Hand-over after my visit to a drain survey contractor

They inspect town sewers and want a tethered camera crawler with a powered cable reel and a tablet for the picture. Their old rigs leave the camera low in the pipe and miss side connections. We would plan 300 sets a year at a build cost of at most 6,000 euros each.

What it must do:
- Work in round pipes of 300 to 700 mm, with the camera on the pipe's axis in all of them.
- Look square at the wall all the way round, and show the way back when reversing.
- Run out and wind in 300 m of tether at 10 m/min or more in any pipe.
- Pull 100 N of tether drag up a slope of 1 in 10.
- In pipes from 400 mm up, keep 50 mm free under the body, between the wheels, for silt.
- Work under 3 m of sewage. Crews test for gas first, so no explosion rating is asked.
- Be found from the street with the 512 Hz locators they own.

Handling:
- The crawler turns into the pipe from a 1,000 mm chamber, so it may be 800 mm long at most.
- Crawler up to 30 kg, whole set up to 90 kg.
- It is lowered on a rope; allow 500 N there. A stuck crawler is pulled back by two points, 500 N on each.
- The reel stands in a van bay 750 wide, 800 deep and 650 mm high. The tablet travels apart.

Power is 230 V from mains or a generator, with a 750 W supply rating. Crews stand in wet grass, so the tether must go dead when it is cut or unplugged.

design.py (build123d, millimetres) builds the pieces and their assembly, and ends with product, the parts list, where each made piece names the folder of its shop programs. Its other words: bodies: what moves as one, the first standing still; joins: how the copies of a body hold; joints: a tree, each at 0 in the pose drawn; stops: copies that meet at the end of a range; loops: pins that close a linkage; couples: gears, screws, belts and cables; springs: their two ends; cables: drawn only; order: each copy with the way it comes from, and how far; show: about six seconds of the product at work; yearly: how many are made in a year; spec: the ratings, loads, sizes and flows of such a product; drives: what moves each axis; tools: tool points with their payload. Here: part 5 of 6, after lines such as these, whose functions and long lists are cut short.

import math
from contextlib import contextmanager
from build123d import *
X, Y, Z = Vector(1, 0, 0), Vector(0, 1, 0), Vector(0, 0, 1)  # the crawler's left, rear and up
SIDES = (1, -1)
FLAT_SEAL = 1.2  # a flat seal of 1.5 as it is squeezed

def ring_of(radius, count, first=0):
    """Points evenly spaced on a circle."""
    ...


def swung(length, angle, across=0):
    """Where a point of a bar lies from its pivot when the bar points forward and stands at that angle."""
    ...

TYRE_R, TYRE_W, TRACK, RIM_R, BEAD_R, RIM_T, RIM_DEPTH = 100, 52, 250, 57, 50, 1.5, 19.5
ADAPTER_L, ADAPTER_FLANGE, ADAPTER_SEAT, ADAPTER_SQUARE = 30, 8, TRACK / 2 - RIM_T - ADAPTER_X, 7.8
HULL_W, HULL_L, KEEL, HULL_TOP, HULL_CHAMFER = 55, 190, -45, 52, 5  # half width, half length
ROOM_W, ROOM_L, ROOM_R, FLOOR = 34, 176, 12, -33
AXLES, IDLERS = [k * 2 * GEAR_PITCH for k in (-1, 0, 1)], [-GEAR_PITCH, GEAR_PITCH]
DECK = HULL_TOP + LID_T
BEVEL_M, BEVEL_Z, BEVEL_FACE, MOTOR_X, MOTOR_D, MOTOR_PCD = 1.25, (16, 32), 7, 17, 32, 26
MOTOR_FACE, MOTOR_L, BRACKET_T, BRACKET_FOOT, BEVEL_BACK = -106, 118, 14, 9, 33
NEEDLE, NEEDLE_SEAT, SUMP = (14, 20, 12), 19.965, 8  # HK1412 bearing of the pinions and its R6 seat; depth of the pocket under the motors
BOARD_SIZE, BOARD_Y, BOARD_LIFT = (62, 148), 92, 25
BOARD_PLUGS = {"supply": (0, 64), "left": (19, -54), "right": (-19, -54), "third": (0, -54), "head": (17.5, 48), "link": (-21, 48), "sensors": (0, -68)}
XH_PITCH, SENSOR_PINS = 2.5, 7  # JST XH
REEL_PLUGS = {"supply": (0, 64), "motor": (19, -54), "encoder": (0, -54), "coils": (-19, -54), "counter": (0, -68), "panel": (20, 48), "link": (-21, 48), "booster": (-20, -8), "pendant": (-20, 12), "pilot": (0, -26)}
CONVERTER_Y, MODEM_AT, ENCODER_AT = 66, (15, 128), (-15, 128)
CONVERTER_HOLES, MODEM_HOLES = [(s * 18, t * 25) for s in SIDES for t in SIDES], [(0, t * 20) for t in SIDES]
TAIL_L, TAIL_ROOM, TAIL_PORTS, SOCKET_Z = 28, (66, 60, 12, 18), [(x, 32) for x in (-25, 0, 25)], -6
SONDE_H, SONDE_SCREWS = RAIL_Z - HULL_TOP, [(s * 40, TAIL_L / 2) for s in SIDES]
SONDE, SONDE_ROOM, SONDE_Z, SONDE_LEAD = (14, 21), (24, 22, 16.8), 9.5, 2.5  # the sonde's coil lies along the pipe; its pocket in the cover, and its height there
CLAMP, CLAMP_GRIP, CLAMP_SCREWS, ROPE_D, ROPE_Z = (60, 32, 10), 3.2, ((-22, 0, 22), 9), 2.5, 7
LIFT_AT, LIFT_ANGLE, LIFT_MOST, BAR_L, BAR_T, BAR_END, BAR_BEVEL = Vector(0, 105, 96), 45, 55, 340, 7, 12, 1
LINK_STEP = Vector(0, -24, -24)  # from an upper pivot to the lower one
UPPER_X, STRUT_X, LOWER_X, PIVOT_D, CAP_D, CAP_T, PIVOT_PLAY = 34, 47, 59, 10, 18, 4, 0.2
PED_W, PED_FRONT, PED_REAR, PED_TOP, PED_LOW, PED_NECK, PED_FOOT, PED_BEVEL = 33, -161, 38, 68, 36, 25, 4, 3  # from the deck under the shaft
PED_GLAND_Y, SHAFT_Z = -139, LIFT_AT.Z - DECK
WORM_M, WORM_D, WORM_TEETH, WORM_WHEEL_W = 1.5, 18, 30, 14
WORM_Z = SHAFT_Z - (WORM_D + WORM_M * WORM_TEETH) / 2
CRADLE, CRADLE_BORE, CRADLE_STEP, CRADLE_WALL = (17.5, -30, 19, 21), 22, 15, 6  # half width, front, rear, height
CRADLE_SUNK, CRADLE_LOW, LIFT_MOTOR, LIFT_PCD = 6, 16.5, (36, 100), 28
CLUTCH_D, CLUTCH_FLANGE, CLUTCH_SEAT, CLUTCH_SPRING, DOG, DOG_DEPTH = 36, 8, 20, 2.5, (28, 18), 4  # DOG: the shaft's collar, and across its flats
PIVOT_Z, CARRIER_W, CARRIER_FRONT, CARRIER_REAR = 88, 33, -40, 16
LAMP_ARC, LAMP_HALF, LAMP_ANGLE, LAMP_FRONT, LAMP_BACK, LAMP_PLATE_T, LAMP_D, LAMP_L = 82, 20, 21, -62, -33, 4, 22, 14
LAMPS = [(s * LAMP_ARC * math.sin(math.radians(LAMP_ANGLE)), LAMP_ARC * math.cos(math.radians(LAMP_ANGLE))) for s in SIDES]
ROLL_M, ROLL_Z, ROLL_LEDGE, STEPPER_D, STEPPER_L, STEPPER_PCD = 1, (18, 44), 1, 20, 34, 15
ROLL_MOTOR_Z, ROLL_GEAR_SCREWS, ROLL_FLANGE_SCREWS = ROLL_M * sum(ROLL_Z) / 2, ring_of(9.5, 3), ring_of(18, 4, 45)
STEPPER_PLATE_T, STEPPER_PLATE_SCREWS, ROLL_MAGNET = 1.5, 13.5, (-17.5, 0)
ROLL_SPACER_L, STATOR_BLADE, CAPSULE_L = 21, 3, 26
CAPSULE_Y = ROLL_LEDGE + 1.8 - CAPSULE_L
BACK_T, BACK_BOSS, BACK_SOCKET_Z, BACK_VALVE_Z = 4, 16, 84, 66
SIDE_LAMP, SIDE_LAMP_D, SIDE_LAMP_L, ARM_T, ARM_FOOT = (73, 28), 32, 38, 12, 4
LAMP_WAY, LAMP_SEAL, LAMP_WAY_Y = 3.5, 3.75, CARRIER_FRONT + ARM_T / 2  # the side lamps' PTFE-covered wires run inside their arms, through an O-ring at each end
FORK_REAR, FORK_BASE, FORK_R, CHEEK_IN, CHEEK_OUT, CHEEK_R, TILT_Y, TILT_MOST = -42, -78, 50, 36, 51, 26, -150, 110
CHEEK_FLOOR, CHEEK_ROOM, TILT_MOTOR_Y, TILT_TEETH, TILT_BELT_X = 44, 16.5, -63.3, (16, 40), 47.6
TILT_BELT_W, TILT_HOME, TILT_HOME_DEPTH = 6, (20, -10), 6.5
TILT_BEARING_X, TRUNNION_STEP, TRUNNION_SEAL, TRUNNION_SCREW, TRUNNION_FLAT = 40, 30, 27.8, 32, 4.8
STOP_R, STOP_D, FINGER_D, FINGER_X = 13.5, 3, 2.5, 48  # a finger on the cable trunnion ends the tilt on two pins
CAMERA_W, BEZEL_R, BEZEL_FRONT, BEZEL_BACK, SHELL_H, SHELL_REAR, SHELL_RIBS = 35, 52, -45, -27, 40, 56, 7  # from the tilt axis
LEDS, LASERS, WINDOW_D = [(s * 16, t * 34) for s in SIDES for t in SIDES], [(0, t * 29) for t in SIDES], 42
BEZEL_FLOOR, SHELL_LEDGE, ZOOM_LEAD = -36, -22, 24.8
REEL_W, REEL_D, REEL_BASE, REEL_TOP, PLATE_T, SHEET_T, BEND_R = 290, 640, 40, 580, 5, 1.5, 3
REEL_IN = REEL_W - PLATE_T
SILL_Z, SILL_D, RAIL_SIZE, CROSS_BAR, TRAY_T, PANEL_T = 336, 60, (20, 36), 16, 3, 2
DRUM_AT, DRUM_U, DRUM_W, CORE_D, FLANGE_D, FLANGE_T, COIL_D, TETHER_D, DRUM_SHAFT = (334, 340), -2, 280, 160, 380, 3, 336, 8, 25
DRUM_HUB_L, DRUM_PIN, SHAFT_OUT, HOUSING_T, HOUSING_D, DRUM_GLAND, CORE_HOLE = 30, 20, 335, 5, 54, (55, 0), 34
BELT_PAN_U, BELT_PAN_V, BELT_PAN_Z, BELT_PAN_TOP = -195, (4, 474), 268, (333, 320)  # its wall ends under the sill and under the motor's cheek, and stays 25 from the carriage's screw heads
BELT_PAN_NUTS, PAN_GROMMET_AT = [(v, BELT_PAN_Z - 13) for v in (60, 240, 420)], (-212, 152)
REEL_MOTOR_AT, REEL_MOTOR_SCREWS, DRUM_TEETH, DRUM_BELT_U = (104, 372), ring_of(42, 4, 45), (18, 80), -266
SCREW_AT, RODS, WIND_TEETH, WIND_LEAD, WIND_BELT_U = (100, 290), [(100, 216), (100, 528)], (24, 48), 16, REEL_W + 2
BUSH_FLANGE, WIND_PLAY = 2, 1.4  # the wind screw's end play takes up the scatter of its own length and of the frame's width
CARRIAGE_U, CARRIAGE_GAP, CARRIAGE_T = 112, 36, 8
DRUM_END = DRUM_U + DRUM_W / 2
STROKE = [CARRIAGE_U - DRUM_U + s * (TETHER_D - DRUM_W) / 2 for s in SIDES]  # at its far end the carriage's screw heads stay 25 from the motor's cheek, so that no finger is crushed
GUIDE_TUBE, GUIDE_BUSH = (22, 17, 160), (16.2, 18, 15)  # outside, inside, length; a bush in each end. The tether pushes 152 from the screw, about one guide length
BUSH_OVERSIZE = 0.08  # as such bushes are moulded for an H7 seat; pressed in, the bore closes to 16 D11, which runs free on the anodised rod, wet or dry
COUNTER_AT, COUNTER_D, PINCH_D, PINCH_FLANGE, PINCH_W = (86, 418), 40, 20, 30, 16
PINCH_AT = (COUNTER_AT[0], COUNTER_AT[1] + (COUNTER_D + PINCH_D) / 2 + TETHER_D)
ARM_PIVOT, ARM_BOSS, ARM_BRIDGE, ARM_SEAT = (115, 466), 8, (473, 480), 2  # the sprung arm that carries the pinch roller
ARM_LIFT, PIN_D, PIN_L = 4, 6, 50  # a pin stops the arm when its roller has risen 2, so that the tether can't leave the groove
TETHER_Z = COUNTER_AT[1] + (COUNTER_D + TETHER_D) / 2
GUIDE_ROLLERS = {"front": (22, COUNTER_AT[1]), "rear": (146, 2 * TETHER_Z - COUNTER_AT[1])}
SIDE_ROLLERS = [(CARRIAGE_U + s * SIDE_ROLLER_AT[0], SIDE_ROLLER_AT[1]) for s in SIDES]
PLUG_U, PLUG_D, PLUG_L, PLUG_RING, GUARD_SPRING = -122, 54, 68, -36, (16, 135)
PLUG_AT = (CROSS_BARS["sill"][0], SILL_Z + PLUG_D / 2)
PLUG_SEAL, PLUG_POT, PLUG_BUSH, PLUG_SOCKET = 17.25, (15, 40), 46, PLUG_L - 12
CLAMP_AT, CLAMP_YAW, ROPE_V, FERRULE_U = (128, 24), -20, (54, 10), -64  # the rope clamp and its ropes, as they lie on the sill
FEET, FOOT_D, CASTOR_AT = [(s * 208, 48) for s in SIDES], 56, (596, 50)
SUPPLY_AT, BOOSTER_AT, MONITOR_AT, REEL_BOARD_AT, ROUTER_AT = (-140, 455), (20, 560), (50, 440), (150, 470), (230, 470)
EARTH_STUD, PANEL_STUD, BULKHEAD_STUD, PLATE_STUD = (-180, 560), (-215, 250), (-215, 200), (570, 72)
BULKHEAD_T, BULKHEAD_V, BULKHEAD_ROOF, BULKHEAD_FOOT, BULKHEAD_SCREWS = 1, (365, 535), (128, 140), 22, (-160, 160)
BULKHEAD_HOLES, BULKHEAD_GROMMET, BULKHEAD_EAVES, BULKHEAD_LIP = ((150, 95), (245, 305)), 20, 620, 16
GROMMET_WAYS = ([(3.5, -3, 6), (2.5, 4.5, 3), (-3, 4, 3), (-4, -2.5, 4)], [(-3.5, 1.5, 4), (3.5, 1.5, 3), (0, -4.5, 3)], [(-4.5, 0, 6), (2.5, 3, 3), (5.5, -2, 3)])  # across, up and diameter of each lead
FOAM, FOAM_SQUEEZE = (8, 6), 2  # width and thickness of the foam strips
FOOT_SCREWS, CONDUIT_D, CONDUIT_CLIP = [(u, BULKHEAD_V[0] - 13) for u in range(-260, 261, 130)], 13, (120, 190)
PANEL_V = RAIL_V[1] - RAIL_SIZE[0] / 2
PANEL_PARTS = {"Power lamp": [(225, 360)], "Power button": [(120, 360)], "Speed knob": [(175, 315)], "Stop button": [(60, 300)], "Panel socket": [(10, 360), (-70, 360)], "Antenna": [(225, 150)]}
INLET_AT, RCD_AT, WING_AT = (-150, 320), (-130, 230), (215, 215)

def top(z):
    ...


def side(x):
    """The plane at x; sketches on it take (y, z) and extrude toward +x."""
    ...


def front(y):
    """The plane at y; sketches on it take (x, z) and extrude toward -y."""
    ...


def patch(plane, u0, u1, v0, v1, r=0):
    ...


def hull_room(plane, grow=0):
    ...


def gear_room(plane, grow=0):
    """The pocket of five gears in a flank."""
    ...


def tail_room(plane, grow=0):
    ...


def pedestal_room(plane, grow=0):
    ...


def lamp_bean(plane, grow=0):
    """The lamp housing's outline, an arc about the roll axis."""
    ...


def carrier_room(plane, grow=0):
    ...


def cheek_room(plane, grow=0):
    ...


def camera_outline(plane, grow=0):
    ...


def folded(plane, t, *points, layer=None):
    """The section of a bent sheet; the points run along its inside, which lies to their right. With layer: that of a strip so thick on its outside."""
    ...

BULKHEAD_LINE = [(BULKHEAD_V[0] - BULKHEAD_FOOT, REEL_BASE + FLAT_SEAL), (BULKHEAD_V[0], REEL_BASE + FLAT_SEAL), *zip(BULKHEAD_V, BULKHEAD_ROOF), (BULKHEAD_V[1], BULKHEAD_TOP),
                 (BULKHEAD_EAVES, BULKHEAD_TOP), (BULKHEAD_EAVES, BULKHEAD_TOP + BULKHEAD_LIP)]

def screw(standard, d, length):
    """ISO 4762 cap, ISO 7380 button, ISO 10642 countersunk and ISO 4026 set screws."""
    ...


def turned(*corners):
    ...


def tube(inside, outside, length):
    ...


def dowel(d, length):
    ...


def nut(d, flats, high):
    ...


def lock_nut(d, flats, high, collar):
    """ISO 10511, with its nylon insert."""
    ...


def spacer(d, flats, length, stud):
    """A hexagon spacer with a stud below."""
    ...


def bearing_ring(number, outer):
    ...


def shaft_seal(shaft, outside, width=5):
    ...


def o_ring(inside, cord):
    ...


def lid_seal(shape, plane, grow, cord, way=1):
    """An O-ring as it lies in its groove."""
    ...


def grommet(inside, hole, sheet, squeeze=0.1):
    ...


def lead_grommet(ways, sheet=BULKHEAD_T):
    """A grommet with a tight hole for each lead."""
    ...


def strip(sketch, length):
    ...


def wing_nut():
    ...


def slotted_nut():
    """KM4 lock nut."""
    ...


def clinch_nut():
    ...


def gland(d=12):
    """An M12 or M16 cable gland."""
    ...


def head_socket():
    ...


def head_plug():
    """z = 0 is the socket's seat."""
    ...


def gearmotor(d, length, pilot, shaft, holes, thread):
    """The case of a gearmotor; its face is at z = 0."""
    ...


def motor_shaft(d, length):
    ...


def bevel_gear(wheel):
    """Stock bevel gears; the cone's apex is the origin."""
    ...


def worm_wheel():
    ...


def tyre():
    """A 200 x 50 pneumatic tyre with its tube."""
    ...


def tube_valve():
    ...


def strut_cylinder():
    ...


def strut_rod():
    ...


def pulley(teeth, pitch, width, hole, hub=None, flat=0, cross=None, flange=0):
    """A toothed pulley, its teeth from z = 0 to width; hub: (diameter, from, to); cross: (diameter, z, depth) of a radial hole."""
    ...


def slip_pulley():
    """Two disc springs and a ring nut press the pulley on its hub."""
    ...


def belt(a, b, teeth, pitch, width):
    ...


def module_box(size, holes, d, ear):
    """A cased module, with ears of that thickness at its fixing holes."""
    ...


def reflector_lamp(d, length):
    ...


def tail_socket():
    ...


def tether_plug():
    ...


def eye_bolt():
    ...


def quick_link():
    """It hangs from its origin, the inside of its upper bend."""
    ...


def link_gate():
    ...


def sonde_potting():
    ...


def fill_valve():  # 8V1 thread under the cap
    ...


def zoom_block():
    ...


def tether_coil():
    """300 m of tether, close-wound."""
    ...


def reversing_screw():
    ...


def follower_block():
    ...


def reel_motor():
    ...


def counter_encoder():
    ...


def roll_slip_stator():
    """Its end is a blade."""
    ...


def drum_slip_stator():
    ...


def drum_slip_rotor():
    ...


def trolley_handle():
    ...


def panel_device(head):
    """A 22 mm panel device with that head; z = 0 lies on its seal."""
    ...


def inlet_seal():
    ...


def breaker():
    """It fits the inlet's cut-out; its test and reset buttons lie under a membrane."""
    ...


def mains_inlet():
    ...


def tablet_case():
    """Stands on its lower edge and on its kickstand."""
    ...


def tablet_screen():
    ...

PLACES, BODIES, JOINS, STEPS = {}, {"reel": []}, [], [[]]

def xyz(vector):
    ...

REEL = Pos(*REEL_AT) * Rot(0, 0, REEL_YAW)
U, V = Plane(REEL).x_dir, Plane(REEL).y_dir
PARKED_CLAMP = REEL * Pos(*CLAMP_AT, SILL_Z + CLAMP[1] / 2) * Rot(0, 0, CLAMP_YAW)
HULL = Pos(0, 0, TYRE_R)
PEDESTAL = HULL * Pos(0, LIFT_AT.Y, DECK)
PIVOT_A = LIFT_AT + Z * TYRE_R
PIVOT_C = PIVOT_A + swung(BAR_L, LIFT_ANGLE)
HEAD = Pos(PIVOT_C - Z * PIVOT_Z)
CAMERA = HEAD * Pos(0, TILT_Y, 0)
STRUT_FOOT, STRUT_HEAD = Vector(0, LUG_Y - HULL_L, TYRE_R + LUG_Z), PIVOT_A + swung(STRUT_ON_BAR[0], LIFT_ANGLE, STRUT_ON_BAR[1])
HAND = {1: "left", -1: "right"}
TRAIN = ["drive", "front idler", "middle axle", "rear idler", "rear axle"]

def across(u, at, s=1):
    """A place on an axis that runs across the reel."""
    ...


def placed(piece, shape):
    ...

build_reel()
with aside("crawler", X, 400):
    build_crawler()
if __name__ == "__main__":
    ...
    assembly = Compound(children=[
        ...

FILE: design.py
        *placed("Foot", turned((3, 0), (FOOT_D / 2, 0), (FOOT_D / 2 - 2, TRAY_T - REEL_BASE, 14), (0, TRAY_T - REEL_BASE), (0, -15), (3, -15))),  # Foot
        *placed("Trolley handle", trolley_handle()),  # Trolley handle
        *placed("6005 outer ring", bearing_ring("6005", True)),  # 6005 outer ring
        *placed("6005 inner ring", bearing_ring("6005", False)),  # 6005 inner ring
        *placed("Screw bush", turned((6.02, -5), (8, -5), (8, 0), (11, 0), (11, BUSH_FLANGE), (6.02, BUSH_FLANGE))),  # Screw bush
        *placed("Reel motor", reel_motor()),  # Reel motor
        *placed("Reel motor shaft", motor_shaft(12, 32)),  # Reel motor shaft
        *placed("Reel motor pulley", pulley(DRUM_TEETH[0], 5, 16, 12.03, (22, -10, 0), 1, (4, -5, 7), 1)),  # Reel motor pulley
        *placed("Release knob", turned((3, 0), (6, 0), (6, 2), (12, 2.5), (12, 5), (11, 6), (3, 6))),  # Release knob
        *placed("Bulkhead grommet", lead_grommet(GROMMET_WAYS[0])),  # Bulkhead grommet
        *placed("Ring grommet", lead_grommet(GROMMET_WAYS[1])),  # Ring grommet
        *placed("Pan grommet", lead_grommet(GROMMET_WAYS[2], SHEET_T)),  # Pan grommet
        *placed("Bulkhead seal", strip(folded(side(0), BULKHEAD_T, *BULKHEAD_LINE, layer=FOAM[1]), FOAM[0])),  # Bulkhead seal
        *placed("Panel seal", strip(patch(side(0), -FOAM[1], 0, 0, 310), FOAM[0])),  # Panel seal
        *placed("Drum gland", gland(16)),  # Drum gland
        *placed("Gland", gland()),  # Gland
        *placed("Gland nut", nut(16, 19, 3)),  # Gland nut
        *placed("Tie rod", turned((0, 0), (3, 0), (3, -300), (0, -300))),  # Tie rod
        *placed("Lock nut M6", lock_nut(6, 10, 5.2, 1.8)),  # Lock nut M6
        *placed("Drum pulley", pulley(DRUM_TEETH[1], 5, 16, 25.05, (40, 16, 34), cross=(6, 26, 40))),  # Drum pulley
        *placed("Drum pin", tube(3.6, 6.04, 40)),  # Drum pin
        *placed("Drum slip ring", drum_slip_stator()),  # Drum slip ring
        *placed("Drum slip ring rotor", drum_slip_rotor()),  # Drum slip ring rotor
        *placed("Tether", tether_coil()),  # Tether
        *placed("Drum belt", belt(REEL_MOTOR_AT, DRUM_AT, DRUM_TEETH, 5, 15)),  # Drum belt
        *placed("Clinch nut", clinch_nut()),  # Clinch nut
        *placed("Wind screw", reversing_screw()),  # Wind screw
        *placed("Follower block", follower_block()),  # Follower block
        *placed("Bronze bush", tube(8.04, 12, 8)),  # Bronze bush
        *placed("Lock nut M4", lock_nut(4, 7, 3.2, 1.8)),  # Lock nut M4
        *placed("Counter shaft", dowel(8, 60)),  # Counter shaft
        *placed("Roller pin", dowel(8, 32)),  # Roller pin
        *placed("Arm pin", dowel(8, 50)),  # Arm pin
        *placed("Carriage pin", dowel(PIN_D, PIN_L)),  # Carriage pin
        *placed("Guide bush", tube(GUIDE_BUSH[0], GUIDE_BUSH[1] + BUSH_OVERSIZE, GUIDE_BUSH[2])),  # Guide bush
        *placed("Counter encoder", counter_encoder()),  # Counter encoder
        *placed("Shaft plug", turned((0, -2), (11.5, -2), (12.5, 0), (8.73, 0), (8.73, 4.8), (8, 5.5), (0, 5.5))),  # Shaft plug
        *placed("Wind pulley", pulley(WIND_TEETH[0], 5, 10, 25.03, (35, 10, 16), cross=(4, 13, 6), flange=1)),  # Wind pulley
        *placed("Screw pulley", slip_pulley()),  # Screw pulley
        *placed("Wind belt", belt(DRUM_AT, SCREW_AT, WIND_TEETH, 5, 9)),  # Wind belt
        *placed("Wheel bolt", turned((0, -18), (4, -18), (4, 0), (6, 0), (6, 30), (9, 30), (9, 38), (0, 38))),  # Wheel bolt
        *placed("Transport wheel", turned((6.1, 0), (12, 0), (12, 5), (CASTOR_AT[1], 5, 7), (CASTOR_AT[1], 29, 7), (38, 29), (35, 23), (14, 23), (12, 29), (6.1, 29))),  # Transport wheel
        *placed("Lock nut M8", lock_nut(8, 13, 6.8, 2.4)),  # Lock nut M8
        *placed("Power lamp", panel_device([(11, 3), (8, 6)])),  # Power lamp
        *placed("Panel nut", nut(22, 25, 4)),  # Panel nut
        *placed("Power button", panel_device([(9, 2), (9, 5)])),  # Power button
        *placed("Speed knob", panel_device([(10, 2), (9, 20)])),  # Speed knob
        *placed("Stop button", panel_device([(9, 2), (9, 14), (19, 14), (19, 20), (12, 25)])),  # Stop button
        *placed("Panel socket", panel_device([(10, 2), (10, 12), (8, 12), (8, 4)])),  # Panel socket
        *placed("Antenna", panel_device([(9, 2), (7, 24), (4, 27)])),  # Antenna
        *placed("Inlet seal", inlet_seal()),  # Inlet seal
        *placed("Device seal", tube(22, 28, 1.5)),  # Device seal
        *placed("Breaker", breaker()),  # Breaker
        *placed("Wing nut", wing_nut()),  # Wing nut
        *placed("Mains inlet", mains_inlet()),  # Mains inlet
        *placed("Nut M3", nut(3, 5.5, 2.4)),  # Nut M3
        *placed("Buffer", turned((2.75, 0), (16, 0), (13, 18, 2), (5, 18), (5, 10), (2.75, 10))),  # Buffer
        *placed("Tether plug", tether_plug()),  # Tether plug
        *placed("Plug O-ring", o_ring(33, 1.5)),  # Plug O-ring
        *placed("Tether seal", tube(TETHER_D, 14.2, PLUG_SOCKET - PLUG_BUSH)),  # Tether seal
        *placed("Potting", turned((4, PLUG_POT[0]), (13.17, PLUG_POT[0]), (13.17, PLUG_POT[1]), (4, PLUG_POT[1]))),  # Potting
        *placed("Tablet", tablet_case()),  # Tablet
        *placed("Tablet screen", tablet_screen()),  # Tablet screen
        *placed("6002 outer ring", bearing_ring("6002", True)),  # 6002 outer ring
        *placed("6002 inner ring", bearing_ring("6002", False)),  # 6002 inner ring
        *placed("Idler pin", dowel(8, 24)),  # Idler pin
        *placed("Cover O-ring", lid_seal(gear_room, side(0), 2.6, 2)),  # Cover O-ring
        *placed("Shaft seal", shaft_seal(15, 24)),  # Shaft seal
        *placed("Bevel wheel", bevel_gear(True)),  # Bevel wheel
        *placed("Pinion bearing", tube(NEEDLE[0] + 0.04, *NEEDLE[1:])),  # Pinion bearing
        *placed("Drive motor", gearmotor(MOTOR_D, MOTOR_L, 18, 8, ring_of(MOTOR_PCD / 2, 4, 45), 3)),  # Drive motor
        *placed("Drive motor shaft", motor_shaft(8, 20)),  # Drive motor shaft
        *placed("Bevel pinion", bevel_gear(False)),  # Bevel pinion
        *placed("Converter", module_box((58, 61, 13), CONVERTER_HOLES, 3, 3)),  # Converter
        *placed("Modem", module_box((28, 52, 14), MODEM_HOLES, 3, 3)),  # Modem
        *placed("Video encoder", module_box((28, 52, 14), MODEM_HOLES, 3, 3)),  # Video encoder
        *placed("Bracket pin", dowel(4, 20)),  # Bracket pin
        *placed("Tail O-ring", lid_seal(tail_room, front(0), 2.5, 2)),  # Tail O-ring
        *placed("Rear lamp", reflector_lamp(13.9, 12)),  # Rear lamp
        *placed("Rear camera", turned((0, 0), (6.95, 0), (6.95, 9), (4, 9), (4, 12), (0, 11.5))),  # Rear camera
        *placed("Tail window", turned((0, 0), (8.95, 0), (8.95, 2.5), (0, 2.5))),  # Tail window
        *placed("Socket O-ring", o_ring(25, 1.5)),  # Socket O-ring
        *placed("Tail socket", tail_socket()),  # Tail socket
        *placed("Tow eye", eye_bolt()),  # Tow eye
        *placed("Lead seal", tube(2.5, 5.6, 10)),  # Lead seal
        *placed("Lid O-ring", lid_seal(hull_room, top(HULL_TOP), 2.5, 2)),  # Lid O-ring
        *placed("Valve seal", tube(8.7, 14, 1)),  # Valve seal
        *placed("Fill valve", fill_valve()),  # Fill valve
        *placed("Cradle pin", dowel(4, 10)),  # Cradle pin
        *placed("Thrust bush", turned((4.02, 0), (8, 0), (8, 2), (6, 2), (6, 8), (4.02, 8))),  # Thrust bush
        *placed("Lift motor", gearmotor(*LIFT_MOTOR, CRADLE_BORE, 6, ring_of(LIFT_PCD / 2, 2), 3)),  # Lift motor
        *placed("Lift motor shaft", motor_shaft(5.98, 14)),  # Lift motor shaft
        *placed("Home sensor", turned((0, 0), (2, 0), (2, 1.5), (0, 1.5))),  # Home sensor
        *placed("Disc spring", turned((10.2, 0.25), (19, 0), (20, 0), (20, CLUTCH_SPRING - 0.25), (12.5, CLUTCH_SPRING), (10.2, CLUTCH_SPRING))),  # Disc spring
        *placed("Worm wheel", worm_wheel()),  # Worm wheel
        *placed("Limiter nut", slotted_nut()),  # Limiter nut
        *placed("Magnet", turned((0, 0), (1.5, 0), (1.5, 2), (0, 2))),  # Magnet
        *placed("6902 outer ring", bearing_ring("6902", True)),  # 6902 outer ring
        *placed("6902 inner ring", bearing_ring("6902", False)),  # 6902 inner ring
        *placed("Cap O-ring", o_ring(31.5, 1.5)),  # Cap O-ring
        *placed("Pedestal O-ring", lid_seal(pedestal_room, top(0), 2.5, 1.5, -1)),  # Pedestal O-ring
        *placed("Gland seal", tube(12, 17, 1.5)),  # Gland seal
        *placed("6805 outer ring", bearing_ring("6805", True)),  # 6805 outer ring
        *placed("6805 inner ring", bearing_ring("6805", False)),  # 6805 inner ring
        *placed("Roll seal", shaft_seal(27, 37)),  # Roll seal
        *placed("Lamp", reflector_lamp(LAMP_D, LAMP_L)),  # Lamp
        *placed("Lamp O-ring", lid_seal(lamp_bean, front(LAMP_FRONT), -6.5, 1.5)),  # Lamp O-ring
        *placed("Lamp window", turned((0, 0), (12.45, 0), (12.45, 2), (0, 2))),  # Lamp window
        *placed("Zoom block", zoom_block()),  # Zoom block
        *placed("Zoom grommet", grommet(5, 8, STEPPER_PLATE_T)),  # Zoom grommet
        *placed("Bezel O-ring", lid_seal(camera_outline, front(BEZEL_BACK), -7, 1.5)),  # Bezel O-ring
        *placed("Camera window", turned((0, 0), (20.95, 0), (20.95, 3), (0, 3))),  # Camera window
        *placed("LED lens", turned((0, 0), (3, 0), (5.95, 3), (5.95, 8), (0, 8))),  # LED lens
        *placed("Laser", turned((0, 0), (2.95, 0), (2.95, 8.5), (0, 8.5))),  # Laser
        *placed("Ring spacer", tube(2.2, 4, 3)),  # Ring spacer
        *placed("6801 outer ring", bearing_ring("6801", True)),  # 6801 outer ring
        *placed("6801 inner ring", bearing_ring("6801", False)),  # 6801 inner ring
        *placed("Trunnion O-ring", o_ring(7, 1)),  # Trunnion O-ring
        *placed("Tilt seal", shaft_seal(12, 18, 3)),  # Tilt seal
        *placed("Stop pin", dowel(STOP_D, 12)),  # Stop pin
        *placed("Stop finger", dowel(FINGER_D, 10)),  # Stop finger
        *placed("Stepper", gearmotor(STEPPER_D, STEPPER_L, 7.8, 4, ring_of(STEPPER_PCD / 2, 2), 2)),  # Stepper
        *placed("Tilt stepper shaft", motor_shaft(4, 9.5)),  # Tilt stepper shaft
        *placed("Tilt motor pulley", pulley(TILT_TEETH[0], 2, TILT_BELT_W + 0.2, 4.04, flat=0.5)),  # Tilt motor pulley
        *placed("Tilt pulley", pulley(TILT_TEETH[1], 2, TILT_BELT_W + 0.2, 10.04, (16, TILT_BEARING_X + 6 - TILT_BELT_X, 0), 0.7, flange=0.4)),  # Tilt pulley
        *placed("Tilt belt", belt((TILT_MOTOR_Y, 0), (TILT_Y, 0), TILT_TEETH, 2, TILT_BELT_W)),  # Tilt belt
        *placed("Cheek O-ring", lid_seal(cheek_room, side(0), 2, 1.5)),  # Cheek O-ring
        *placed("Flange O-ring", o_ring(20, 1.5)),  # Flange O-ring
        *placed("Arm O-ring", o_ring(6, 1.5)),  # Arm O-ring
        *placed("Roll slip ring", turned((0, 0), (6.25, 0), (6.25, CAPSULE_L), (2.53, CAPSULE_L), (2.53, CAPSULE_L - 5), (0, CAPSULE_L - 5))),  # Roll slip ring
        *placed("Roll slip ring stator", roll_slip_stator()),  # Roll slip ring stator
        *placed("Roll stepper shaft", motor_shaft(3.98, 14.5)),  # Roll stepper shaft
        *placed("Carrier O-ring", lid_seal(carrier_room, front(CARRIER_REAR), 2, 1.5, -1)),  # Carrier O-ring
        *placed("Head spacer", tube(2.7, 5, 5)),  # Head spacer
        *placed("Head socket", head_socket()),  # Head socket
        *placed("Head plug", head_plug()),  # Head plug
        *placed("Pivot bush", tube(10.02, 12, 7)),  # Pivot bush
        *placed("Strut cylinder", strut_cylinder()),  # Strut cylinder
        *placed("Strut rod", strut_rod()),  # Strut rod
        *placed("Sonde", turned((0, 0), (SONDE[0] / 2, 0), (SONDE[0] / 2, SONDE[1]), (0, SONDE[1]))),  # Sonde
        *placed("Sonde potting", sonde_potting()),  # Sonde potting
        *placed("Pilot resistor", turned((0, -3.5), (1.5, -3.5), (1.5, 3.5), (0, 3.5))),  # Pilot resistor
        *placed("Quick link", quick_link()),  # Quick link
        *placed("Link gate", link_gate()),  # Link gate
        *placed("Hoop sleeve", tube(4.3, 8, SONDE_H)),  # Hoop sleeve
        *placed("Tyre", tyre()),  # Tyre
        *placed("Tube valve", tube_valve()),  # Tube valve
        *placed("Rim washer", tube(6.1, 9.9, 1.6)),  # Rim washer
        *placed("Axle spacer", spacer(6, 10, ADAPTER_L, 12)),  # Axle spacer
        *placed("Rope stop", tube(ROPE_D, 6, 8)),  # Rope stop
        *placed("Rope ferrule", tube(2 * ROPE_D, 8, 16)),  # Rope ferrule
        *placed("Button screw M3x10", screw("ISO7380", 3, 10)),  # Button screw M3x10
        *placed("Button screw M3x30", screw("ISO7380", 3, 30)),  # Button screw M3x30
        *placed("Button screw M3x5", screw("ISO7380", 3, 5)),  # Button screw M3x5
        *placed("Button screw M3x6", screw("ISO7380", 3, 6)),  # Button screw M3x6
        *placed("Button screw M3x8", screw("ISO7380", 3, 8)),  # Button screw M3x8
        *placed("Button screw M4x10", screw("ISO7380", 4, 10)),  # Button screw M4x10
        *placed("Button screw M4x12", screw("ISO7380", 4, 12)),  # Button screw M4x12
        *placed("Button screw M4x16", screw("ISO7380", 4, 16)),  # Button screw M4x16
        *placed("Button screw M4x30", screw("ISO7380", 4, 30)),  # Button screw M4x30
        *placed("Button screw M4x8", screw("ISO7380", 4, 8)),  # Button screw M4x8
        *placed("Button screw M5x10", screw("ISO7380", 5, 10)),  # Button screw M5x10
        *placed("Button screw M5x12", screw("ISO7380", 5, 12)),  # Button screw M5x12
        *placed("Button screw M5x8", screw("ISO7380", 5, 8)),  # Button screw M5x8
        *placed("Button screw M6x16", screw("ISO7380", 6, 16)),  # Button screw M6x16
        *placed("Cap screw M2.5x12", screw("ISO4762", 2.5, 12)),  # Cap screw M2.5x12
        *placed("Cap screw M2.5x16", screw("ISO4762", 2.5, 16)),  # Cap screw M2.5x16
        *placed("Cap screw M2.5x4", screw("ISO4762", 2.5, 4)),  # Cap screw M2.5x4
        *placed("Cap screw M2.5x8", screw("ISO4762", 2.5, 8)),  # Cap screw M2.5x8
        *placed("Cap screw M2x6", screw("ISO4762", 2, 6)),  # Cap screw M2x6
        *placed("Cap screw M2x8", screw("ISO4762", 2, 8)),  # Cap screw M2x8
        *placed("Cap screw M3x10", screw("ISO4762", 3, 10)),  # Cap screw M3x10
        *placed("Cap screw M3x16", screw("ISO4762", 3, 16)),  # Cap screw M3x16
        *placed("Cap screw M3x20", screw("ISO4762", 3, 20)),  # Cap screw M3x20
        *placed("Cap screw M3x40", screw("ISO4762", 3, 40)),  # Cap screw M3x40
        *placed("Cap screw M3x5", screw("ISO4762", 3, 5)),  # Cap screw M3x5
        *placed("Cap screw M3x50", screw("ISO4762", 3, 50)),  # Cap screw M3x50
        *placed("Cap screw M3x6", screw("ISO4762", 3, 6)),  # Cap screw M3x6
        *placed("Cap screw M3x8", screw("ISO4762", 3, 8)),  # Cap screw M3x8
        *placed("Cap screw M4x12", screw("ISO4762", 4, 12)),  # Cap screw M4x12
        *placed("Cap screw M4x16", screw("ISO4762", 4, 16)),  # Cap screw M4x16
        *placed("Cap screw M4x30", screw("ISO4762", 4, 30)),  # Cap screw M4x30
        *placed("Cap screw M4x35", screw("ISO4762", 4, 35)),  # Cap screw M4x35
        *placed("Cap screw M4x45", screw("ISO4762", 4, 45)),  # Cap screw M4x45
        *placed("Cap screw M4x60", screw("ISO4762", 4, 60)),  # Cap screw M4x60
        *placed("Cap screw M4x8", screw("ISO4762", 4, 8)),  # Cap screw M4x8
        *placed("Cap screw M5x20", screw("ISO4762", 5, 20)),  # Cap screw M5x20
        *placed("Cap screw M6x12", screw("ISO4762", 6, 12)),  # Cap screw M6x12
        *placed("Countersunk screw M3x10", screw("ISO10642", 3, 10)),  # Countersunk screw M3x10
        *placed("Countersunk screw M3x12", screw("ISO10642", 3, 12)),  # Countersunk screw M3x12
        *placed("Countersunk screw M3x8", screw("ISO10642", 3, 8)),  # Countersunk screw M3x8
        *placed("Countersunk screw M4x12", screw("ISO10642", 4, 12)),  # Countersunk screw M4x12
        *placed("Countersunk screw M4x16", screw("ISO10642", 4, 16)),  # Countersunk screw M4x16
        *placed("Countersunk screw M5x12", screw("ISO10642", 5, 12)),  # Countersunk screw M5x12
        *placed("Countersunk screw M5x16", screw("ISO10642", 5, 16)),  # Countersunk screw M5x16
        *placed("Countersunk screw M5x20", screw("ISO10642", 5, 20)),  # Countersunk screw M5x20
        *placed("Countersunk screw M5x25", screw("ISO10642", 5, 25)),  # Countersunk screw M5x25
        *placed("Countersunk screw M5x45", screw("ISO10642", 5, 45)),  # Countersunk screw M5x45
        *placed("Set screw M3x4", screw("ISO4026", 3, 4)),  # Set screw M3x4
        *placed("Set screw M3x6", screw("ISO4026", 3, 6)),  # Set screw M3x6
        *placed("Set screw M4x10", screw("ISO4026", 4, 10)),  # Set screw M4x10
        *placed("Set screw M4x4", screw("ISO4026", 4, 4)),  # Set screw M4x4
        *placed("Set screw M4x5", screw("ISO4026", 4, 5)),  # Set screw M4x5
        *placed("Set screw M5x8", screw("ISO4026", 5, 8)),  # Set screw M5x8
    ])


# Axes

def hinge(name, parent, child, at, axis, **more):
    return {"name": name, "type": "hinge", "on": parent, "moves": child, "at": xyz(at), "axis": xyz(axis), **more}


def couple(follows, drive, a, b, **more):
    return {"follows": follows, "drive": drive, "between": [a, b], **more}


def copy_on(body, piece):
    return next(name for name in BODIES[body] if name.startswith(piece))


def reel_point(u, at):
    return across(u, at).position


RUN = 300
WHEEL_TURN = math.degrees(RUN / TYRE_R)
JOINTS = [
    {"name": "travel", "type": "slide", "on": "reel", "moves": "hull", "at": [0, 0, 0], "axis": [0, -1, 0], "range": [0, RUN], "lifts_off": True},
    hinge("lift", "hull", "upper bars", PIVOT_A, -X, range=[-LIFT_ANGLE, LIFT_MOST - LIFT_ANGLE]),
    hinge("worm", "hull", "worm", (PEDESTAL * Pos(0, 0, WORM_Z)).position, Y),
    hinge("carrier pivot", "upper bars", "carrier", PIVOT_C, X),
    hinge("camera roll", "carrier", "fork", HEAD.position, -Y),
    hinge("roll motor", "carrier", "roll motor", HEAD.position + Z * ROLL_MOTOR_Z, -Y),
    hinge("camera tilt", "fork", "camera", CAMERA.position, -X, range=[-TILT_MOST, TILT_MOST]),
    hinge("tilt motor", "fork", "tilt motor", HEAD.position + Y * TILT_MOTOR_Y, -X),
    hinge("drum", "reel", "drum", reel_point(0, DRUM_AT), U),
    hinge("reel motor", "reel", "reel motor", reel_point(DRUM_BELT_U, REEL_MOTOR_AT), U),
    hinge("wind screw", "reel", "wind screw", reel_point(0, SCREW_AT), U),
    {"name": "level wind", "type": "slide", "on": "reel", "moves": "carriage", "at": xyz(reel_point(CARRIAGE_U, RODS[0])), "axis": xyz(-U), "range": STROKE},
    hinge("counter wheel", "carriage", "counter wheel", reel_point(CARRIAGE_U, COUNTER_AT), U),
    hinge("pinch arm", "carriage", "pinch arm", reel_point(CARRIAGE_U, ARM_PIVOT), U, range=[-ARM_LIFT, 6], holds_by="load"),  # it rests on the tether
    hinge("pinch roller", "pinch arm", "pinch roller", reel_point(CARRIAGE_U, PINCH_AT), U),
    *[hinge(f"{name} guide roller", "carriage", f"{name} guide roller", reel_point(CARRIAGE_U, at), U) for name, at in GUIDE_ROLLERS.items()],
    *[hinge(f"side roller {s}", "carriage", f"side roller {s}", reel_point(u, (v, TETHER_Z)), Z) for s, (u, v) in zip(SIDES, SIDE_ROLLERS)],
    *[hinge(f"transport wheel {s}", "reel", f"transport wheel {s}", reel_point(s * (REEL_W + 12), CASTOR_AT), U) for s in SIDES],
]
COUPLES = [
    couple("worm", "lift", "Worm-1", "Worm wheel-1", ratio=WORM_TEETH),
    couple("roll motor", "camera roll", "Roll pinion-1", "Roll gear-1", ratio=-ROLL_Z[1] / ROLL_Z[0]),
    couple("tilt motor", "camera tilt", "Tilt motor pulley-1", "Tilt pulley-1", belt="Tilt belt-1"),
    couple("reel motor", "drum", "Reel motor pulley-1", "Drum pulley-1", belt="Drum belt-1"),
    couple("wind screw", "drum", "Screw pulley-1", "Wind pulley-1", belt="Wind belt-1"),
    couple("level wind", "wind screw", "Follower block-1", "Wind screw-1", ratio=WIND_LEAD / 360, unit=True),
]
LOOPS, DRIVES = [], [
    {"joint": "lift", "by": ["Lift motor-1", "Lift motor shaft-1"], "rated": 20, "peak": 26, "speed": 9},  # 2.5 N m x 30 x 0.3; the limiter slips at the peak, with 150 MPa at the wheel's tooth root; the gas springs leave it 9 N m of the head's weight
    {"joint": "camera roll", "by": [copy_on("carrier", "Stepper-"), "Roll stepper shaft-1"], "rated": 1, "peak": 1, "speed": 30},
    {"joint": "camera tilt", "by": [copy_on("fork", "Stepper-"), "Tilt stepper shaft-1"], "rated": 0.5, "peak": 1, "speed": 30},
    # From the motor's current, and the coil's radius by its encoder and the counter, the reel's board holds the pull to 150 N: 25 N m on the full drum, 12.6 on the empty one. The empty reel would tip at 220 N
    {"joint": "drum", "by": ["Reel motor-1", "Reel motor shaft-1"], "rated": 25, "peak": 30, "speed": 180, "brake": True},
]
for k, s in enumerate(SIDES, 1):
    hand = HAND[s]
    train = [f"{hand} {name}" for name in TRAIN]
    wheels = [copy_on(body, "Idler gear" if "idler" in body else "Axle gear") for body in train]
    JOINTS += [hinge(body, "hull", body, (s * HULL_W, y, TYRE_R), X) for body, y in zip(train, sorted(AXLES + IDLERS))]
    JOINTS += [hinge(f"{hand} pinion", "hull", f"{hand} pinion", (s * MOTOR_X, MOTOR_FACE, TYRE_R), Y),
               hinge(f"{hand} lower bar", "hull", f"{hand} lower bar", PIVOT_A + LINK_STEP + X * s * (LOWER_X + BAR_T / 2), -X),
               hinge(f"{hand} strut", "hull", f"{hand} strut", STRUT_FOOT + X * s * (STRUT_X + BAR_T / 2), X),
               {"name": f"{hand} strut rod", "type": "slide", "on": f"{hand} strut", "moves": f"{hand} strut rod", "at": xyz(STRUT_FOOT + X * s * (STRUT_X + BAR_T / 2)), "axis": xyz((STRUT_HEAD - STRUT_FOOT).normalized())}]
    COUPLES += [couple(b, a, wb, wa, ratio=-1) for a, b, wa, wb in zip(train, train[1:], wheels, wheels[1:])]
    COUPLES.append(couple(f"{hand} pinion", train[0], f"Bevel pinion-{k}", f"Bevel wheel-{k}", ratio=-s * BEVEL_Z[1] / BEVEL_Z[0]))
    LOOPS += [{"between": [f"{hand} lower bar", "carrier"], "at": xyz(PIVOT_C + LINK_STEP + X * s * (LOWER_X + BAR_T / 2)), "axis": [1, 0, 0]},
              {"between": [f"{hand} strut rod", "upper bars"], "at": xyz(STRUT_HEAD + X * s * (STRUT_X + BAR_T / 2)), "axis": [1, 0, 0]}]
    DRIVES.append({"joint": train[0], "by": [f"Drive motor-{k}", f"Drive motor shaft-{k}"], "rated": 10, "peak": 13, "speed": 180})  # 6 N m x 2 x 0.9


# Cables

def run(body, base, *points):
    """Points of a cable's way, in the frame of base."""
    return [(body, (base * Pos(*p)).position) for p in points]


def cable(d, finish, *runs):
    points = [p for part in runs for p in part]
    legs = [(b[1] - a[1]).normalized() for a, b in zip(points, points[1:])]
    ways = [a + b for a, b in zip(legs[:1] + legs, legs + legs[-1:])]
    return {"d": d, "finish": finish, "through": [[body, xyz(at), xyz(way.normalized())] for (body, at), way in zip(points, ways)]}


def leads(d, apart, *runs, ends=((), ())):
    """A red and a black wire side by side; ends: how each goes on alone."""
    return [cable(d, finish, [(body, at + apart * (s * d / 2)) for part in runs for body, at in part], end) for s, finish, end in zip(SIDES, (RED, DARK), ends)]


def hall_leads(d, apart, *runs, ends=((), (), ())):
    """The three wires of a Hall switch side by side: supply, signal and ground."""
    return [cable(d, finish, [(body, at + apart * (s * d)) for part in runs for body, at in part], end) for s, finish, end in zip((1, 0, -1), (RED, GREY, DARK), ends)]


def plug(spot, at, floor, high=0):
    """A point on or over a plug of the board whose middle is at."""
    return (at[0] + spot[0], at[1] + spot[1], floor + BOARD_LIFT + 1.6 + high)


def through_bulkhead(k, lead):
    (u, z), (across, up, _) = BULKHEAD_HOLES[k], GROMMET_WAYS[k][lead]
    return in_reel(*[(u + across, BULKHEAD_V[k] + v, z + up) for v in (-12, -4, 4, 12)])


def through_pan(lead):
    across, up, _ = GROMMET_WAYS[2][lead]
    return in_reel(*[(PAN_GROMMET_AT[0] + across, PAN_GROMMET_AT[1] + up, BELT_PAN_Z + z) for z in (12, 4, -4, -12)])


in_hull, in_reel, in_head = (lambda *p: run("hull", HULL, *p)), (lambda *p: run("reel", REEL, *p)), (lambda *p: run("carrier", HEAD, *p))
to_hull_plug = lambda name: in_hull(*[plug(BOARD_PLUGS[name], (0, BOARD_Y), FLOOR, high) for high in (14, 0)])
to_sensor_pin = lambda pin: [(body, at + X * XH_PITCH * (pin - (SENSOR_PINS + 1) / 2)) for body, at in to_hull_plug("sensors")]
to_reel_plug = lambda name: in_reel(*[plug(REEL_PLUGS[name], REEL_BOARD_AT, REEL_BASE, high) for high in (25, 0)])
from_panel = lambda u, z: in_reel((u, PANEL_V - 32, z), (u, PANEL_V - 46, z - 6), (u, PANEL_V - 54, z - 40))
from_tray_stud = lambda: in_reel((EARTH_STUD[0], EARTH_STUD[1] - 13, REEL_BASE + 1.3))
through_clamp = lambda off, start: run("reel", PARKED_CLAMP, *[(x, off, 0) for x in (start, 0, -CLAMP[0] / 2, -CLAMP[0] / 2 - 3)])
to_plate_stud = lambda s: in_reel((s * (REEL_IN - 8), PLATE_STUD[0] - 24, PLATE_STUD[1] - 3), (s * (REEL_IN - 1.3), PLATE_STUD[0] - 12, PLATE_STUD[1]))
SOCKET_Y, GLAND_AT, BOARD_FACE = HULL_L + TAIL_L - 14, (0, LIFT_AT.Y + PED_GLAND_Y), CARRIER_REAR - 6.6
SUPPLY_END, SUPPLY_SIDE, RCD_BACK, MODULE_END = SUPPLY_AT[0] + 118.5, SUPPLY_AT[1] + 50, PANEL_V + PANEL_T + FLAT_SEAL - 48, MODEM_AT[1] + 26

RED, DARK, GREY, EARTH, TETHER = "#c0281e plastic", "black rubber", "#9a9c9e plastic", "#8fb020 plastic", "#f0700e plastic"

# Supply rails
#   230 V 3.5 A: fused inlet, 30 mA residual-current breaker, mains switch, stop button, power supply. The stop button so cuts all drives, and the drum's spring brake closes.
#     The earth goes from the inlet to studs on the tray, the rear panel, the bulkhead and both side plates, and on to the supply.
#   48 V 15 A (750 W): power supply to the booster (475 W) and the reel's board (225 W).
#   150 V 3.3 A (500 W): booster, drum slip ring, tether, tail socket, converter. With every drive at its peak the tether's 10.5 ohms carry 2.9 A, and 347 W arrive at 120 V.
#     This rail floats. The twisted pair joins router and modem.
#   Pilot loop, 12 V 0.7 mA: the reel's board, two ways of the drum slip ring, the tether's two thin cores and a 4.7 k resistor behind the tail socket. It needs no power in the crawler.
#     The board enables the booster only while it reads that resistor and the insulation monitor finds no leak to earth; an unplugged or cut tether opens a switch in the enable line within 1 ms.
#     Modem and video encoder so have all the time that they need to start; the drives wait for the link, and halt if it is lost.
#   48 V 8.3 A (400 W): converter to the hull's board, which takes 6.5 A at the most: two wheel motors at 2.5 A, the lift at 0.6 A and the 12 V rail.
#   12 V 3 A: made on the hull's board and on the reel's. Each board makes its own 3.3 V.
#     What leaves the hull goes through a high-side electronic fuse of its own, which the controller switches: the lift cable is held to 2 A, the sonde to 0.2 A.
#     With both shorted the rail still gives only 2.9 A, so controller, link, wheels and lift work on and the crawler can be folded and driven out.
# Drivers and inputs
#   Hull board: bridges "left" and "right" for the wheel motors and "third" for the lift motor, each with its encoder in the same lead;
#     plugs and leads bear 3 A, and a shunt under each bridge lets the controller hold each motor to its peak;
#     "sensors" for the lift's home sensor, the rear lamps and the sonde; "link" for the video encoder, which also takes the rear camera and passes 12 V and Ethernet to the modem.
#   Head board: a driver for each stepper, a switch each for the four lamps, the camera's LEDs and the lasers, two home sensors; fork and camera are reached by the capsule slip ring, whose 15 ways in use also carry the video pair and the zoom's serial pair.
#     Hull and head are each filled to 0.5 bar through a valve of their own, and each board has a 30 bar sensor that reports a leak.
#   Reel board: a bridge with a shunt and a 10 A plug for the reel motor, held to 4.2 A; "encoder" for its encoder, "coils" for its brake and clutch, "counter" for the tether's counter;
#     "panel" for the lamp and the knob, "pendant" for one panel socket, "booster" for the monitor and the booster's enable, "pilot" for the pilot loop, "link" for the router.
#   Router: the antenna on the rear panel reaches the tablet; the other panel socket is its cable port.
CABLES = [
    # Mains and earth
    cable(6, DARK, in_reel((INLET_AT[0], PANEL_V - 22.8, INLET_AT[1]), (-148, 562, 314), (-140, 546, 280), (-136, 546, 248), (RCD_AT[0] - 5, RCD_BACK, RCD_AT[1] + 6))),
    cable(6, DARK, in_reel((RCD_AT[0] + 5, RCD_BACK, RCD_AT[1] - 6), (-116, 546, 228), (-80, 543, 280), (0, 544, 340), (90, 548, 352), (116, 560, 360), (120, PANEL_V - 32, 360))),
    cable(6, DARK, in_reel((124, PANEL_V - 32, 356), (122, 558, 346), (108, 552, 322), (84, 552, 304), (68, 560, 302), (64, PANEL_V - 32, 302))),
    cable(6, DARK, from_panel(56, 297), in_reel((20, 552, 170), (-90, 548, 100), (-116, 528, 64), (-120, SUPPLY_SIDE, 60))),
    cable(3, EARTH, in_reel((INLET_AT[0] - 8, PANEL_V - 22.8, INLET_AT[1]), (-162, 570, 312), (-168, 556, 200), (-176, 546, 80), (EARTH_STUD[0], EARTH_STUD[1] - 10, REEL_BASE + 1.3))),
    cable(3, EARTH, from_tray_stud(), in_reel((-180, 534, 49), (-180, SUPPLY_SIDE, 55))),
    cable(3, EARTH, in_reel((INLET_AT[0] - 8, PANEL_V - 22.8, INLET_AT[1] - 5), (-166, 574, 300), (-190, 590, 225), (-211, 602, 226), (PANEL_STUD[0], PANEL_V - 1.3, PANEL_STUD[1] - 12))),
    cable(3, EARTH, in_reel((PANEL_STUD[0] - 1, PANEL_V - 1.3, PANEL_STUD[1] - 13), (-220, 598, 205), (-221, 570, 168), (-218, 543, 172), (BULKHEAD_STUD[0], BULKHEAD_V[1] + 1.3, BULKHEAD_STUD[1] - 12))),
    cable(3, EARTH, from_tray_stud(), in_reel((-190, 534, 47), (-240, 530, 58)), to_plate_stud(-1)),
    cable(3, EARTH, from_tray_stud(), in_reel((-168, 536, 47), (-130, 556, 47), (-60, 598, 46), (90, 599, 46), (225, 560, 48), (258, 536, 60)), to_plate_stud(1)),
    cable(3, EARTH, from_tray_stud(), in_reel((-172, 530, 46), (-130, 520, 44), (-10, 516, 44), (32, 490, 46), (MONITOR_AT[0] - 8, MONITOR_AT[1] + 26, 48))),
    # In the reel
    cable(6, RED, in_reel((SUPPLY_END, 485, 60), (0, 490, 58), (10, 508, 54), (10, BOOSTER_AT[1] - 30.5, 47))),
    cable(6, RED, in_reel((SUPPLY_END, 450, 60), (10, 460, 68), (100, 520, 105)), to_reel_plug("supply")),
    cable(4, RED, in_reel((BOOSTER_AT[0] + 29, BOOSTER_AT[1], 47), (75, 566, 52), (200, 565, 70), (240, 572, 200), (241, 564, 285)), through_bulkhead(1, 0)[::-1], in_reel((240, 420, 335), (240, DRUM_AT[0] + 39, DRUM_AT[1]))),
    cable(3, RED, in_reel((BOOSTER_AT[0] + 12, BOOSTER_AT[1] - 30.5, 47), (36, 512, 50), (48, 490, 53), (MONITOR_AT[0], MONITOR_AT[1] + 26, 54))),
    cable(3, GREY, in_reel((MONITOR_AT[0] + 14, MONITOR_AT[1], 55), (98, 443, 64), (112, 454, 100)), to_reel_plug("booster")),
    cable(2.5, GREY, in_reel((BOOSTER_AT[0] + 29, BOOSTER_AT[1] - 12, 47), (70, 540, 54), (100, 490, 96)), to_reel_plug("booster")),
    cable(3, GREY, in_reel((*ROUTER_AT, 62), (232, 476, 95), (246, 545, 112), (250, 572, 210), (249, 564, 285)), through_bulkhead(1, 1)[::-1], in_reel((250, 420, 335), (250, DRUM_AT[0] + 39, DRUM_AT[1]))),
    cable(3, GREY, in_reel((ROUTER_AT[0] - 14, ROUTER_AT[1], 55), (200, 474, 62), (185, 490, 100), (140, 512, 106)), to_reel_plug("link")),
    cable(3, GREY, to_reel_plug("pilot")[::-1], in_reel((165, 462, 112), (225, 548, 128), (245, 578, 210), (245, 566, 278)), through_bulkhead(1, 2)[::-1], in_reel((245, 420, 329), (245, DRUM_AT[0] + 38.5, DRUM_AT[1] - 6))),
    cable(3, DARK, from_panel(*PANEL_PARTS["Antenna"][0]), in_reel((228, 528, 68), (ROUTER_AT[0] + 8, ROUTER_AT[1] + 26, 54))),
    cable(3, GREY, from_panel(*PANEL_PARTS["Panel socket"][0]), in_reel((150, 556, 170), (212, 530, 72), (ROUTER_AT[0] - 8, ROUTER_AT[1] + 26, 54))),
    cable(3, GREY, from_panel(*PANEL_PARTS["Panel socket"][1]), in_reel((90, 556, 160), (116, 520, 110)), to_reel_plug("pendant")),
    *[cable(3, GREY, from_panel(*at), in_reel((185 - 14 * k, 556, 170), (173 - 5 * k, 530, 112)), to_reel_plug("panel")) for k, at in enumerate(PANEL_PARTS["Power lamp"] + PANEL_PARTS["Speed knob"])],
    cable(6, DARK, in_reel((-215, REEL_MOTOR_AT[0] + 33, REEL_MOTOR_AT[1] - 44), (-215, 150, 295)), through_pan(0), in_reel((-212, 160, 180), (-195, 185, 95), (-140, 230, 70), (-40, 290, 70), (125, 322, 86)), through_bulkhead(0, 0), to_reel_plug("motor")),
    *[cable(3, DARK, in_reel(*[(u + 4 * k, v, z + 4 * k) for u, v, z in ((-209, REEL_MOTOR_AT[0] + 33, REEL_MOTOR_AT[1] - 44), (-208, 150, 295))]), through_pan(1 + k),
            in_reel(*[(u + 4 * k, v, z + 4 * k) for u, v, z in ((-205, 160, 180), (-190, 185, 102), (-140, 230, 78), (-40, 290, 78), (118, 326, 94))]),
            through_bulkhead(0, 1 + k), to_reel_plug(name)) for k, name in enumerate(("encoder", "coils"))],
    # The counter's conduit is clipped under the right end of the carriage's stroke, and is long enough to reach both ends
    cable(CONDUIT_D, "chrome", run("carriage", REEL, (CARRIAGE_U + 50, *COUNTER_AT), (CARRIAGE_U + 72, 86, COUNTER_AT[1] - 4), (232, 80, 388), (262, 72, 342)),
          in_reel((245, 72, 215), (170, 78, 105), *[(CONDUIT_CLIP[0], CONDUIT_CLIP[1] + v, REEL_BASE + CONDUIT_D / 2 + 1) for v in (-35, 0, 20)])),
    cable(4, DARK, in_reel((CONDUIT_CLIP[0], CONDUIT_CLIP[1] + 20, REEL_BASE + CONDUIT_D / 2 + 1), (124, 260, 54), (142, 320, 84)), through_bulkhead(0, 3), to_reel_plug("counter")),
    # The tether: its cores from the slip ring to the gland, which grips its jacket; from there to the coil; and from the coil to its plug
    cable(5, DARK, run("drum", REEL * Pos(0, *DRUM_AT), (206, 0, 22), (204, 0, 37), (192, 0, 51), (DRUM_END + 38, 0, DRUM_GLAND[0]))),
    cable(TETHER_D, TETHER, run("drum", REEL * Pos(DRUM_END, *DRUM_AT), *[(u, 0, DRUM_GLAND[0]) for u in (38, 28, 0, -8)], (-26, 0, 62), (-CORE_HOLE, 0, CORE_D / 2 + 2))),
    cable(TETHER_D, TETHER, in_reel((CARRIAGE_U, DRUM_AT[0] - 62, DRUM_AT[1] + 152), (CARRIAGE_U, 215, 468)),
          run("carriage", REEL * Pos(CARRIAGE_U, 0, TETHER_Z), (0, 162, 3), *[(0, v, 0) for v in (140, 110, COUNTER_AT[0], 66, 50)], (8, 27, 0), (30, 14, -1)),
          in_reel((185, 2, 426), (232, -10, 396), (260, -16, 355), (247, -19, 321), (218, -19, 313), (197, -13, 330), (181, -1, 347)), through_clamp(0, CLAMP[0] / 2 + 1),
          in_reel((PLUG_U + PLUG_SOCKET + GUARD_SPRING[1], *PLUG_AT), (PLUG_U + PLUG_SOCKET + GUARD_SPRING[1] - 30, *PLUG_AT), (PLUG_U + PLUG_SOCKET, *PLUG_AT), (PLUG_U + 12, *PLUG_AT))),
    # In the hull
    cable(3.5, RED, in_hull((4, SOCKET_Y, SOCKET_Z), (5, 190, -1), (8, 176, -3), (8, 170, -11), (8, 158, -14.5), (8, 104, -14.5), (8, 92, -15.5), (8, CONVERTER_Y + 18, FLOOR + 13))),
    cable(3.5, RED, in_hull((-8, CONVERTER_Y + 18, FLOOR + 13), (-8, 92, -15.5), (-8, 104, -14.5), (-8, 158, -14.5), (-9, 171, -10), (-9, 171, 8), (-4, 163, 17)), to_hull_plug("supply")),
    cable(2.5, GREY, in_hull((-3, SOCKET_Y, SOCKET_Z), (-2, 190, -2), (0, 176, -4), (3, 171, -14), (7, 165, -24), (9, MODULE_END, -26))),
    *[cable(0.6, finish, in_hull((s * 3.5, SOCKET_Y - 1.5, SOCKET_Z - 7), (s * 6, SOCKET_Y - 1.6, SOCKET_Z - 6), (s * 6, SOCKET_Y - 1.4, SOCKET_Z - 3.5), (s * 5.2, SOCKET_Y, SOCKET_Z - 3))) for s, finish in zip(SIDES, (RED, DARK))],
    cable(2.5, GREY, in_hull((5, MODULE_END, -30), (3.5, 161, -30), (-3.5, 161, -30), (-5, MODULE_END, -30))),
    cable(2.5, GREY, in_hull((-10, MODULE_END, -24), (-11, 165, -22), (-14, 171, -10), (-20, 169, 10), (-23, 150, 18)), to_hull_plug("link")),
    *[cable(4, DARK, in_hull((s * MOTOR_X, MOTOR_FACE + MOTOR_L, 8), (s * MOTOR_X, 20, 12), (s * 18, 31, 17)), to_hull_plug(HAND[s])) for s in SIDES],
    cable(3.5, DARK, in_hull((9, LIFT_AT.Y + CRADLE[1] - LIFT_MOTOR[1], DECK + WORM_Z - 4), (10, -34, 57), (10, -36, 44), (7, -16, 30), (2, 28, 24)), to_hull_plug("third")),
    *hall_leads(0.8, -X, in_hull((-12, LIFT_AT.Y - 1, DECK + CRADLE_LOW + 0.8), (-16.5, 97, 76), (-16, 87, 80), (-15, 60, 80), (-14, -22, 79), (-12, -33, 70), (-10, -35, 46), (-9, -16, 30), (2, 26, 22)), ends=[to_sensor_pin(pin) for pin in (4, 5, 6)]),
    *[wire for x, z in TAIL_PORTS[:2] for wire in leads(1.2, -X, in_hull((x, SOCKET_Y - 1, z), (x * 0.5 - 2, 195, 25), (x * 0.3 - 3, 178, 24), (-26, 130, 28), (-20, 40, 24), (-8, 26, 18)), ends=(to_sensor_pin(1), to_sensor_pin(2)))],
    *leads(1.2, X, in_hull((TAIL_PORTS[2][0], SOCKET_Y - 1, TAIL_PORTS[2][1]), (13, 195, 23), (4, 177, 14), (-4, 172, -4), (-4, 166, -19), (-5, MODULE_END, -23))),
    cable(SONDE_LEAD, DARK, in_hull((0, SOCKET_Y, HULL_TOP + FLAT_SEAL + SONDE_Z - SONDE[0] / 2), (0, SOCKET_Y, 44), (2, 201.5, 41), (5, 196, 35), (6, 187, 27), (10, 160, 28), (12, 50, 28), (0, 27, 18)), to_sensor_pin(3)),
    # The tow ropes, each from its stop through the clamp and along the sill to its eye; with the links they are 20 shorter than the tether from socket to clamp
    *[cable(ROPE_D, "stainless steel", through_clamp(s * ROPE_Z, CLAMP[0] / 2 + 8), in_reel((70, v, SILL_Z + 6), (10, v, SILL_Z + 2)),
            in_reel(*[(FERRULE_U + u, v + dv, SILL_Z + z) for u, dv, z in ((30, 1.25, 4), (16, 1.25, 4), (0, 1.25, 4), (-3, 1.25, 4), (-20, 5.5, 1.5), (-29, 0, 1.5), (-20, -5.5, 1.5), (-3, -1.25, 4), (0, -1.25, 4), (16, -1.25, 4))])) for s, v in zip(SIDES, ROPE_V)],
    cable(6.5, GREY, to_hull_plug("head")[::-1], in_hull((14, 118, 34), (-4, 30, 36), (-3, -22, 38), (*GLAND_AT, 62), (*GLAND_AT, DECK + PED_LOW - 8), (*GLAND_AT, DECK + PED_LOW + 26)),
          run("upper bars", Pos(PIVOT_A), swung(180, LIFT_ANGLE, 70)), in_head(*[(0, CARRIER_REAR + BACK_BOSS + FLAT_SEAL + y, BACK_SOCKET_Z) for y in (50, 40)])),
    # In the head
    *leads(1.6, X, in_head(*[(0, CARRIER_REAR + y, BACK_SOCKET_Z) for y in (BACK_BOSS + FLAT_SEAL - 8, -5)])),
    *leads(1.4, X, in_head((0, -27, ROLL_MOTOR_Z + STEPPER_D / 2), (0, -24, 50), (0, -8, 53), (0, BOARD_FACE, 53))),
    *[wire for x, z in LAMPS for wire in leads(1.2, Z, in_head((x * 0.63, -53, z + 3), (x * 0.2, -52, LAMP_ARC), (x * 0.05, -43, LAMP_ARC), (x * 0.05, -30, LAMP_ARC), (x * 0.3, -8, 78), (x * 0.3, BOARD_FACE, 76)))],
    *[wire for s in SIDES for wire in leads(1, Z, in_head(*[(s * x, y, SIDE_LAMP[1]) for x, y in ((SIDE_LAMP[0], -61), (SIDE_LAMP[0], -38), *[(x, LAMP_WAY_Y) for x in (SIDE_LAMP[0] - 4, CARRIER_W, 12)])]),
                                            in_head(*[(s * x, y, z) for x, y, z in ((7, -34.5, 32), (6, -34.5, 43), (7, -28, 53), (9, -8, 66), (9, BOARD_FACE, 76))]))],
    *hall_leads(0.8, 1.25 * X, in_head((-1, 2, -20), (-15, 3, -13), (-20, 3, 4), (-16, 4, 17), (-14.5, 7, 27), (-13, 7, 45), (-9, BOARD_FACE, 53))),
    *leads(1.6, X, in_head((0, CARRIER_REAR + 1, 3), (0, 15.5, 12), (9, 13.5, 22), (11, 13.5, 36), (4, 13.5, 46), (2, CARRIER_REAR - 5, 52))),
    *leads(1.4, Z, run("fork", HEAD, (2, CAPSULE_Y, 0), (2, -46, 0), (2, -57, 0), (5, -62, 0), (CHEEK_FLOOR - STEPPER_L, TILT_MOTOR_Y, 0))),
    *leads(2, Z, run("fork", HEAD, (-1.5, CAPSULE_Y, 1), (-1.5, -50, 1), (-12, TILT_MOTOR_Y, 1), (-40, TILT_MOTOR_Y - 2, 1), (-49, -78, 2), (-50, -110, 8), (-52, TILT_Y + 14, 0), (-52.5, TILT_Y + 4, 0)), run("camera", CAMERA, (-FINGER_X, 0, 0), (-CHEEK_IN, 0, 0), (-28, 0, 0), (-20, 0, 0))),
    *hall_leads(0.8, Z, run("fork", HEAD, (-1, CAPSULE_Y, -2.6), (-1, -50, -2.6), (-12, TILT_MOTOR_Y, -3), (-40, TILT_MOTOR_Y - 2, -3), (-48, -78, -5), (-49, -118, -9)),
           run("fork", CAMERA, *[(-x, *TILT_HOME) for x in (CHEEK_FLOOR + 1, CHEEK_FLOOR - TILT_HOME_DEPTH + 1.5)])),
    *leads(1.2, X, run("camera", CAMERA, (0, 0, 20), (0, -8, 24), (0, SHELL_LEDGE, ZOOM_LEAD), (0, -26, ZOOM_LEAD), (8, BEZEL_FLOOR + 4.6, 23))),
    cable(0.8, GREY, run("camera", CAMERA, (0, 0, 21.5), (0, -8, 25.4), (0, SHELL_LEDGE, ZOOM_LEAD + 1.4), (0, -26, ZOOM_LEAD + 1.4), (8, BEZEL_FLOOR + 4.6, 24.4))),  # the lasers' own return
    *[wire for x, z in LASERS for wire in leads(0.8, Z, run("camera", CAMERA, (x, BEZEL_FLOOR, z), (x, BEZEL_FLOOR + 5, z), (x - 3, BEZEL_FLOOR + 7, z), (x - 8, BEZEL_FLOOR + 4.6, z * 25 / 29)))],
]
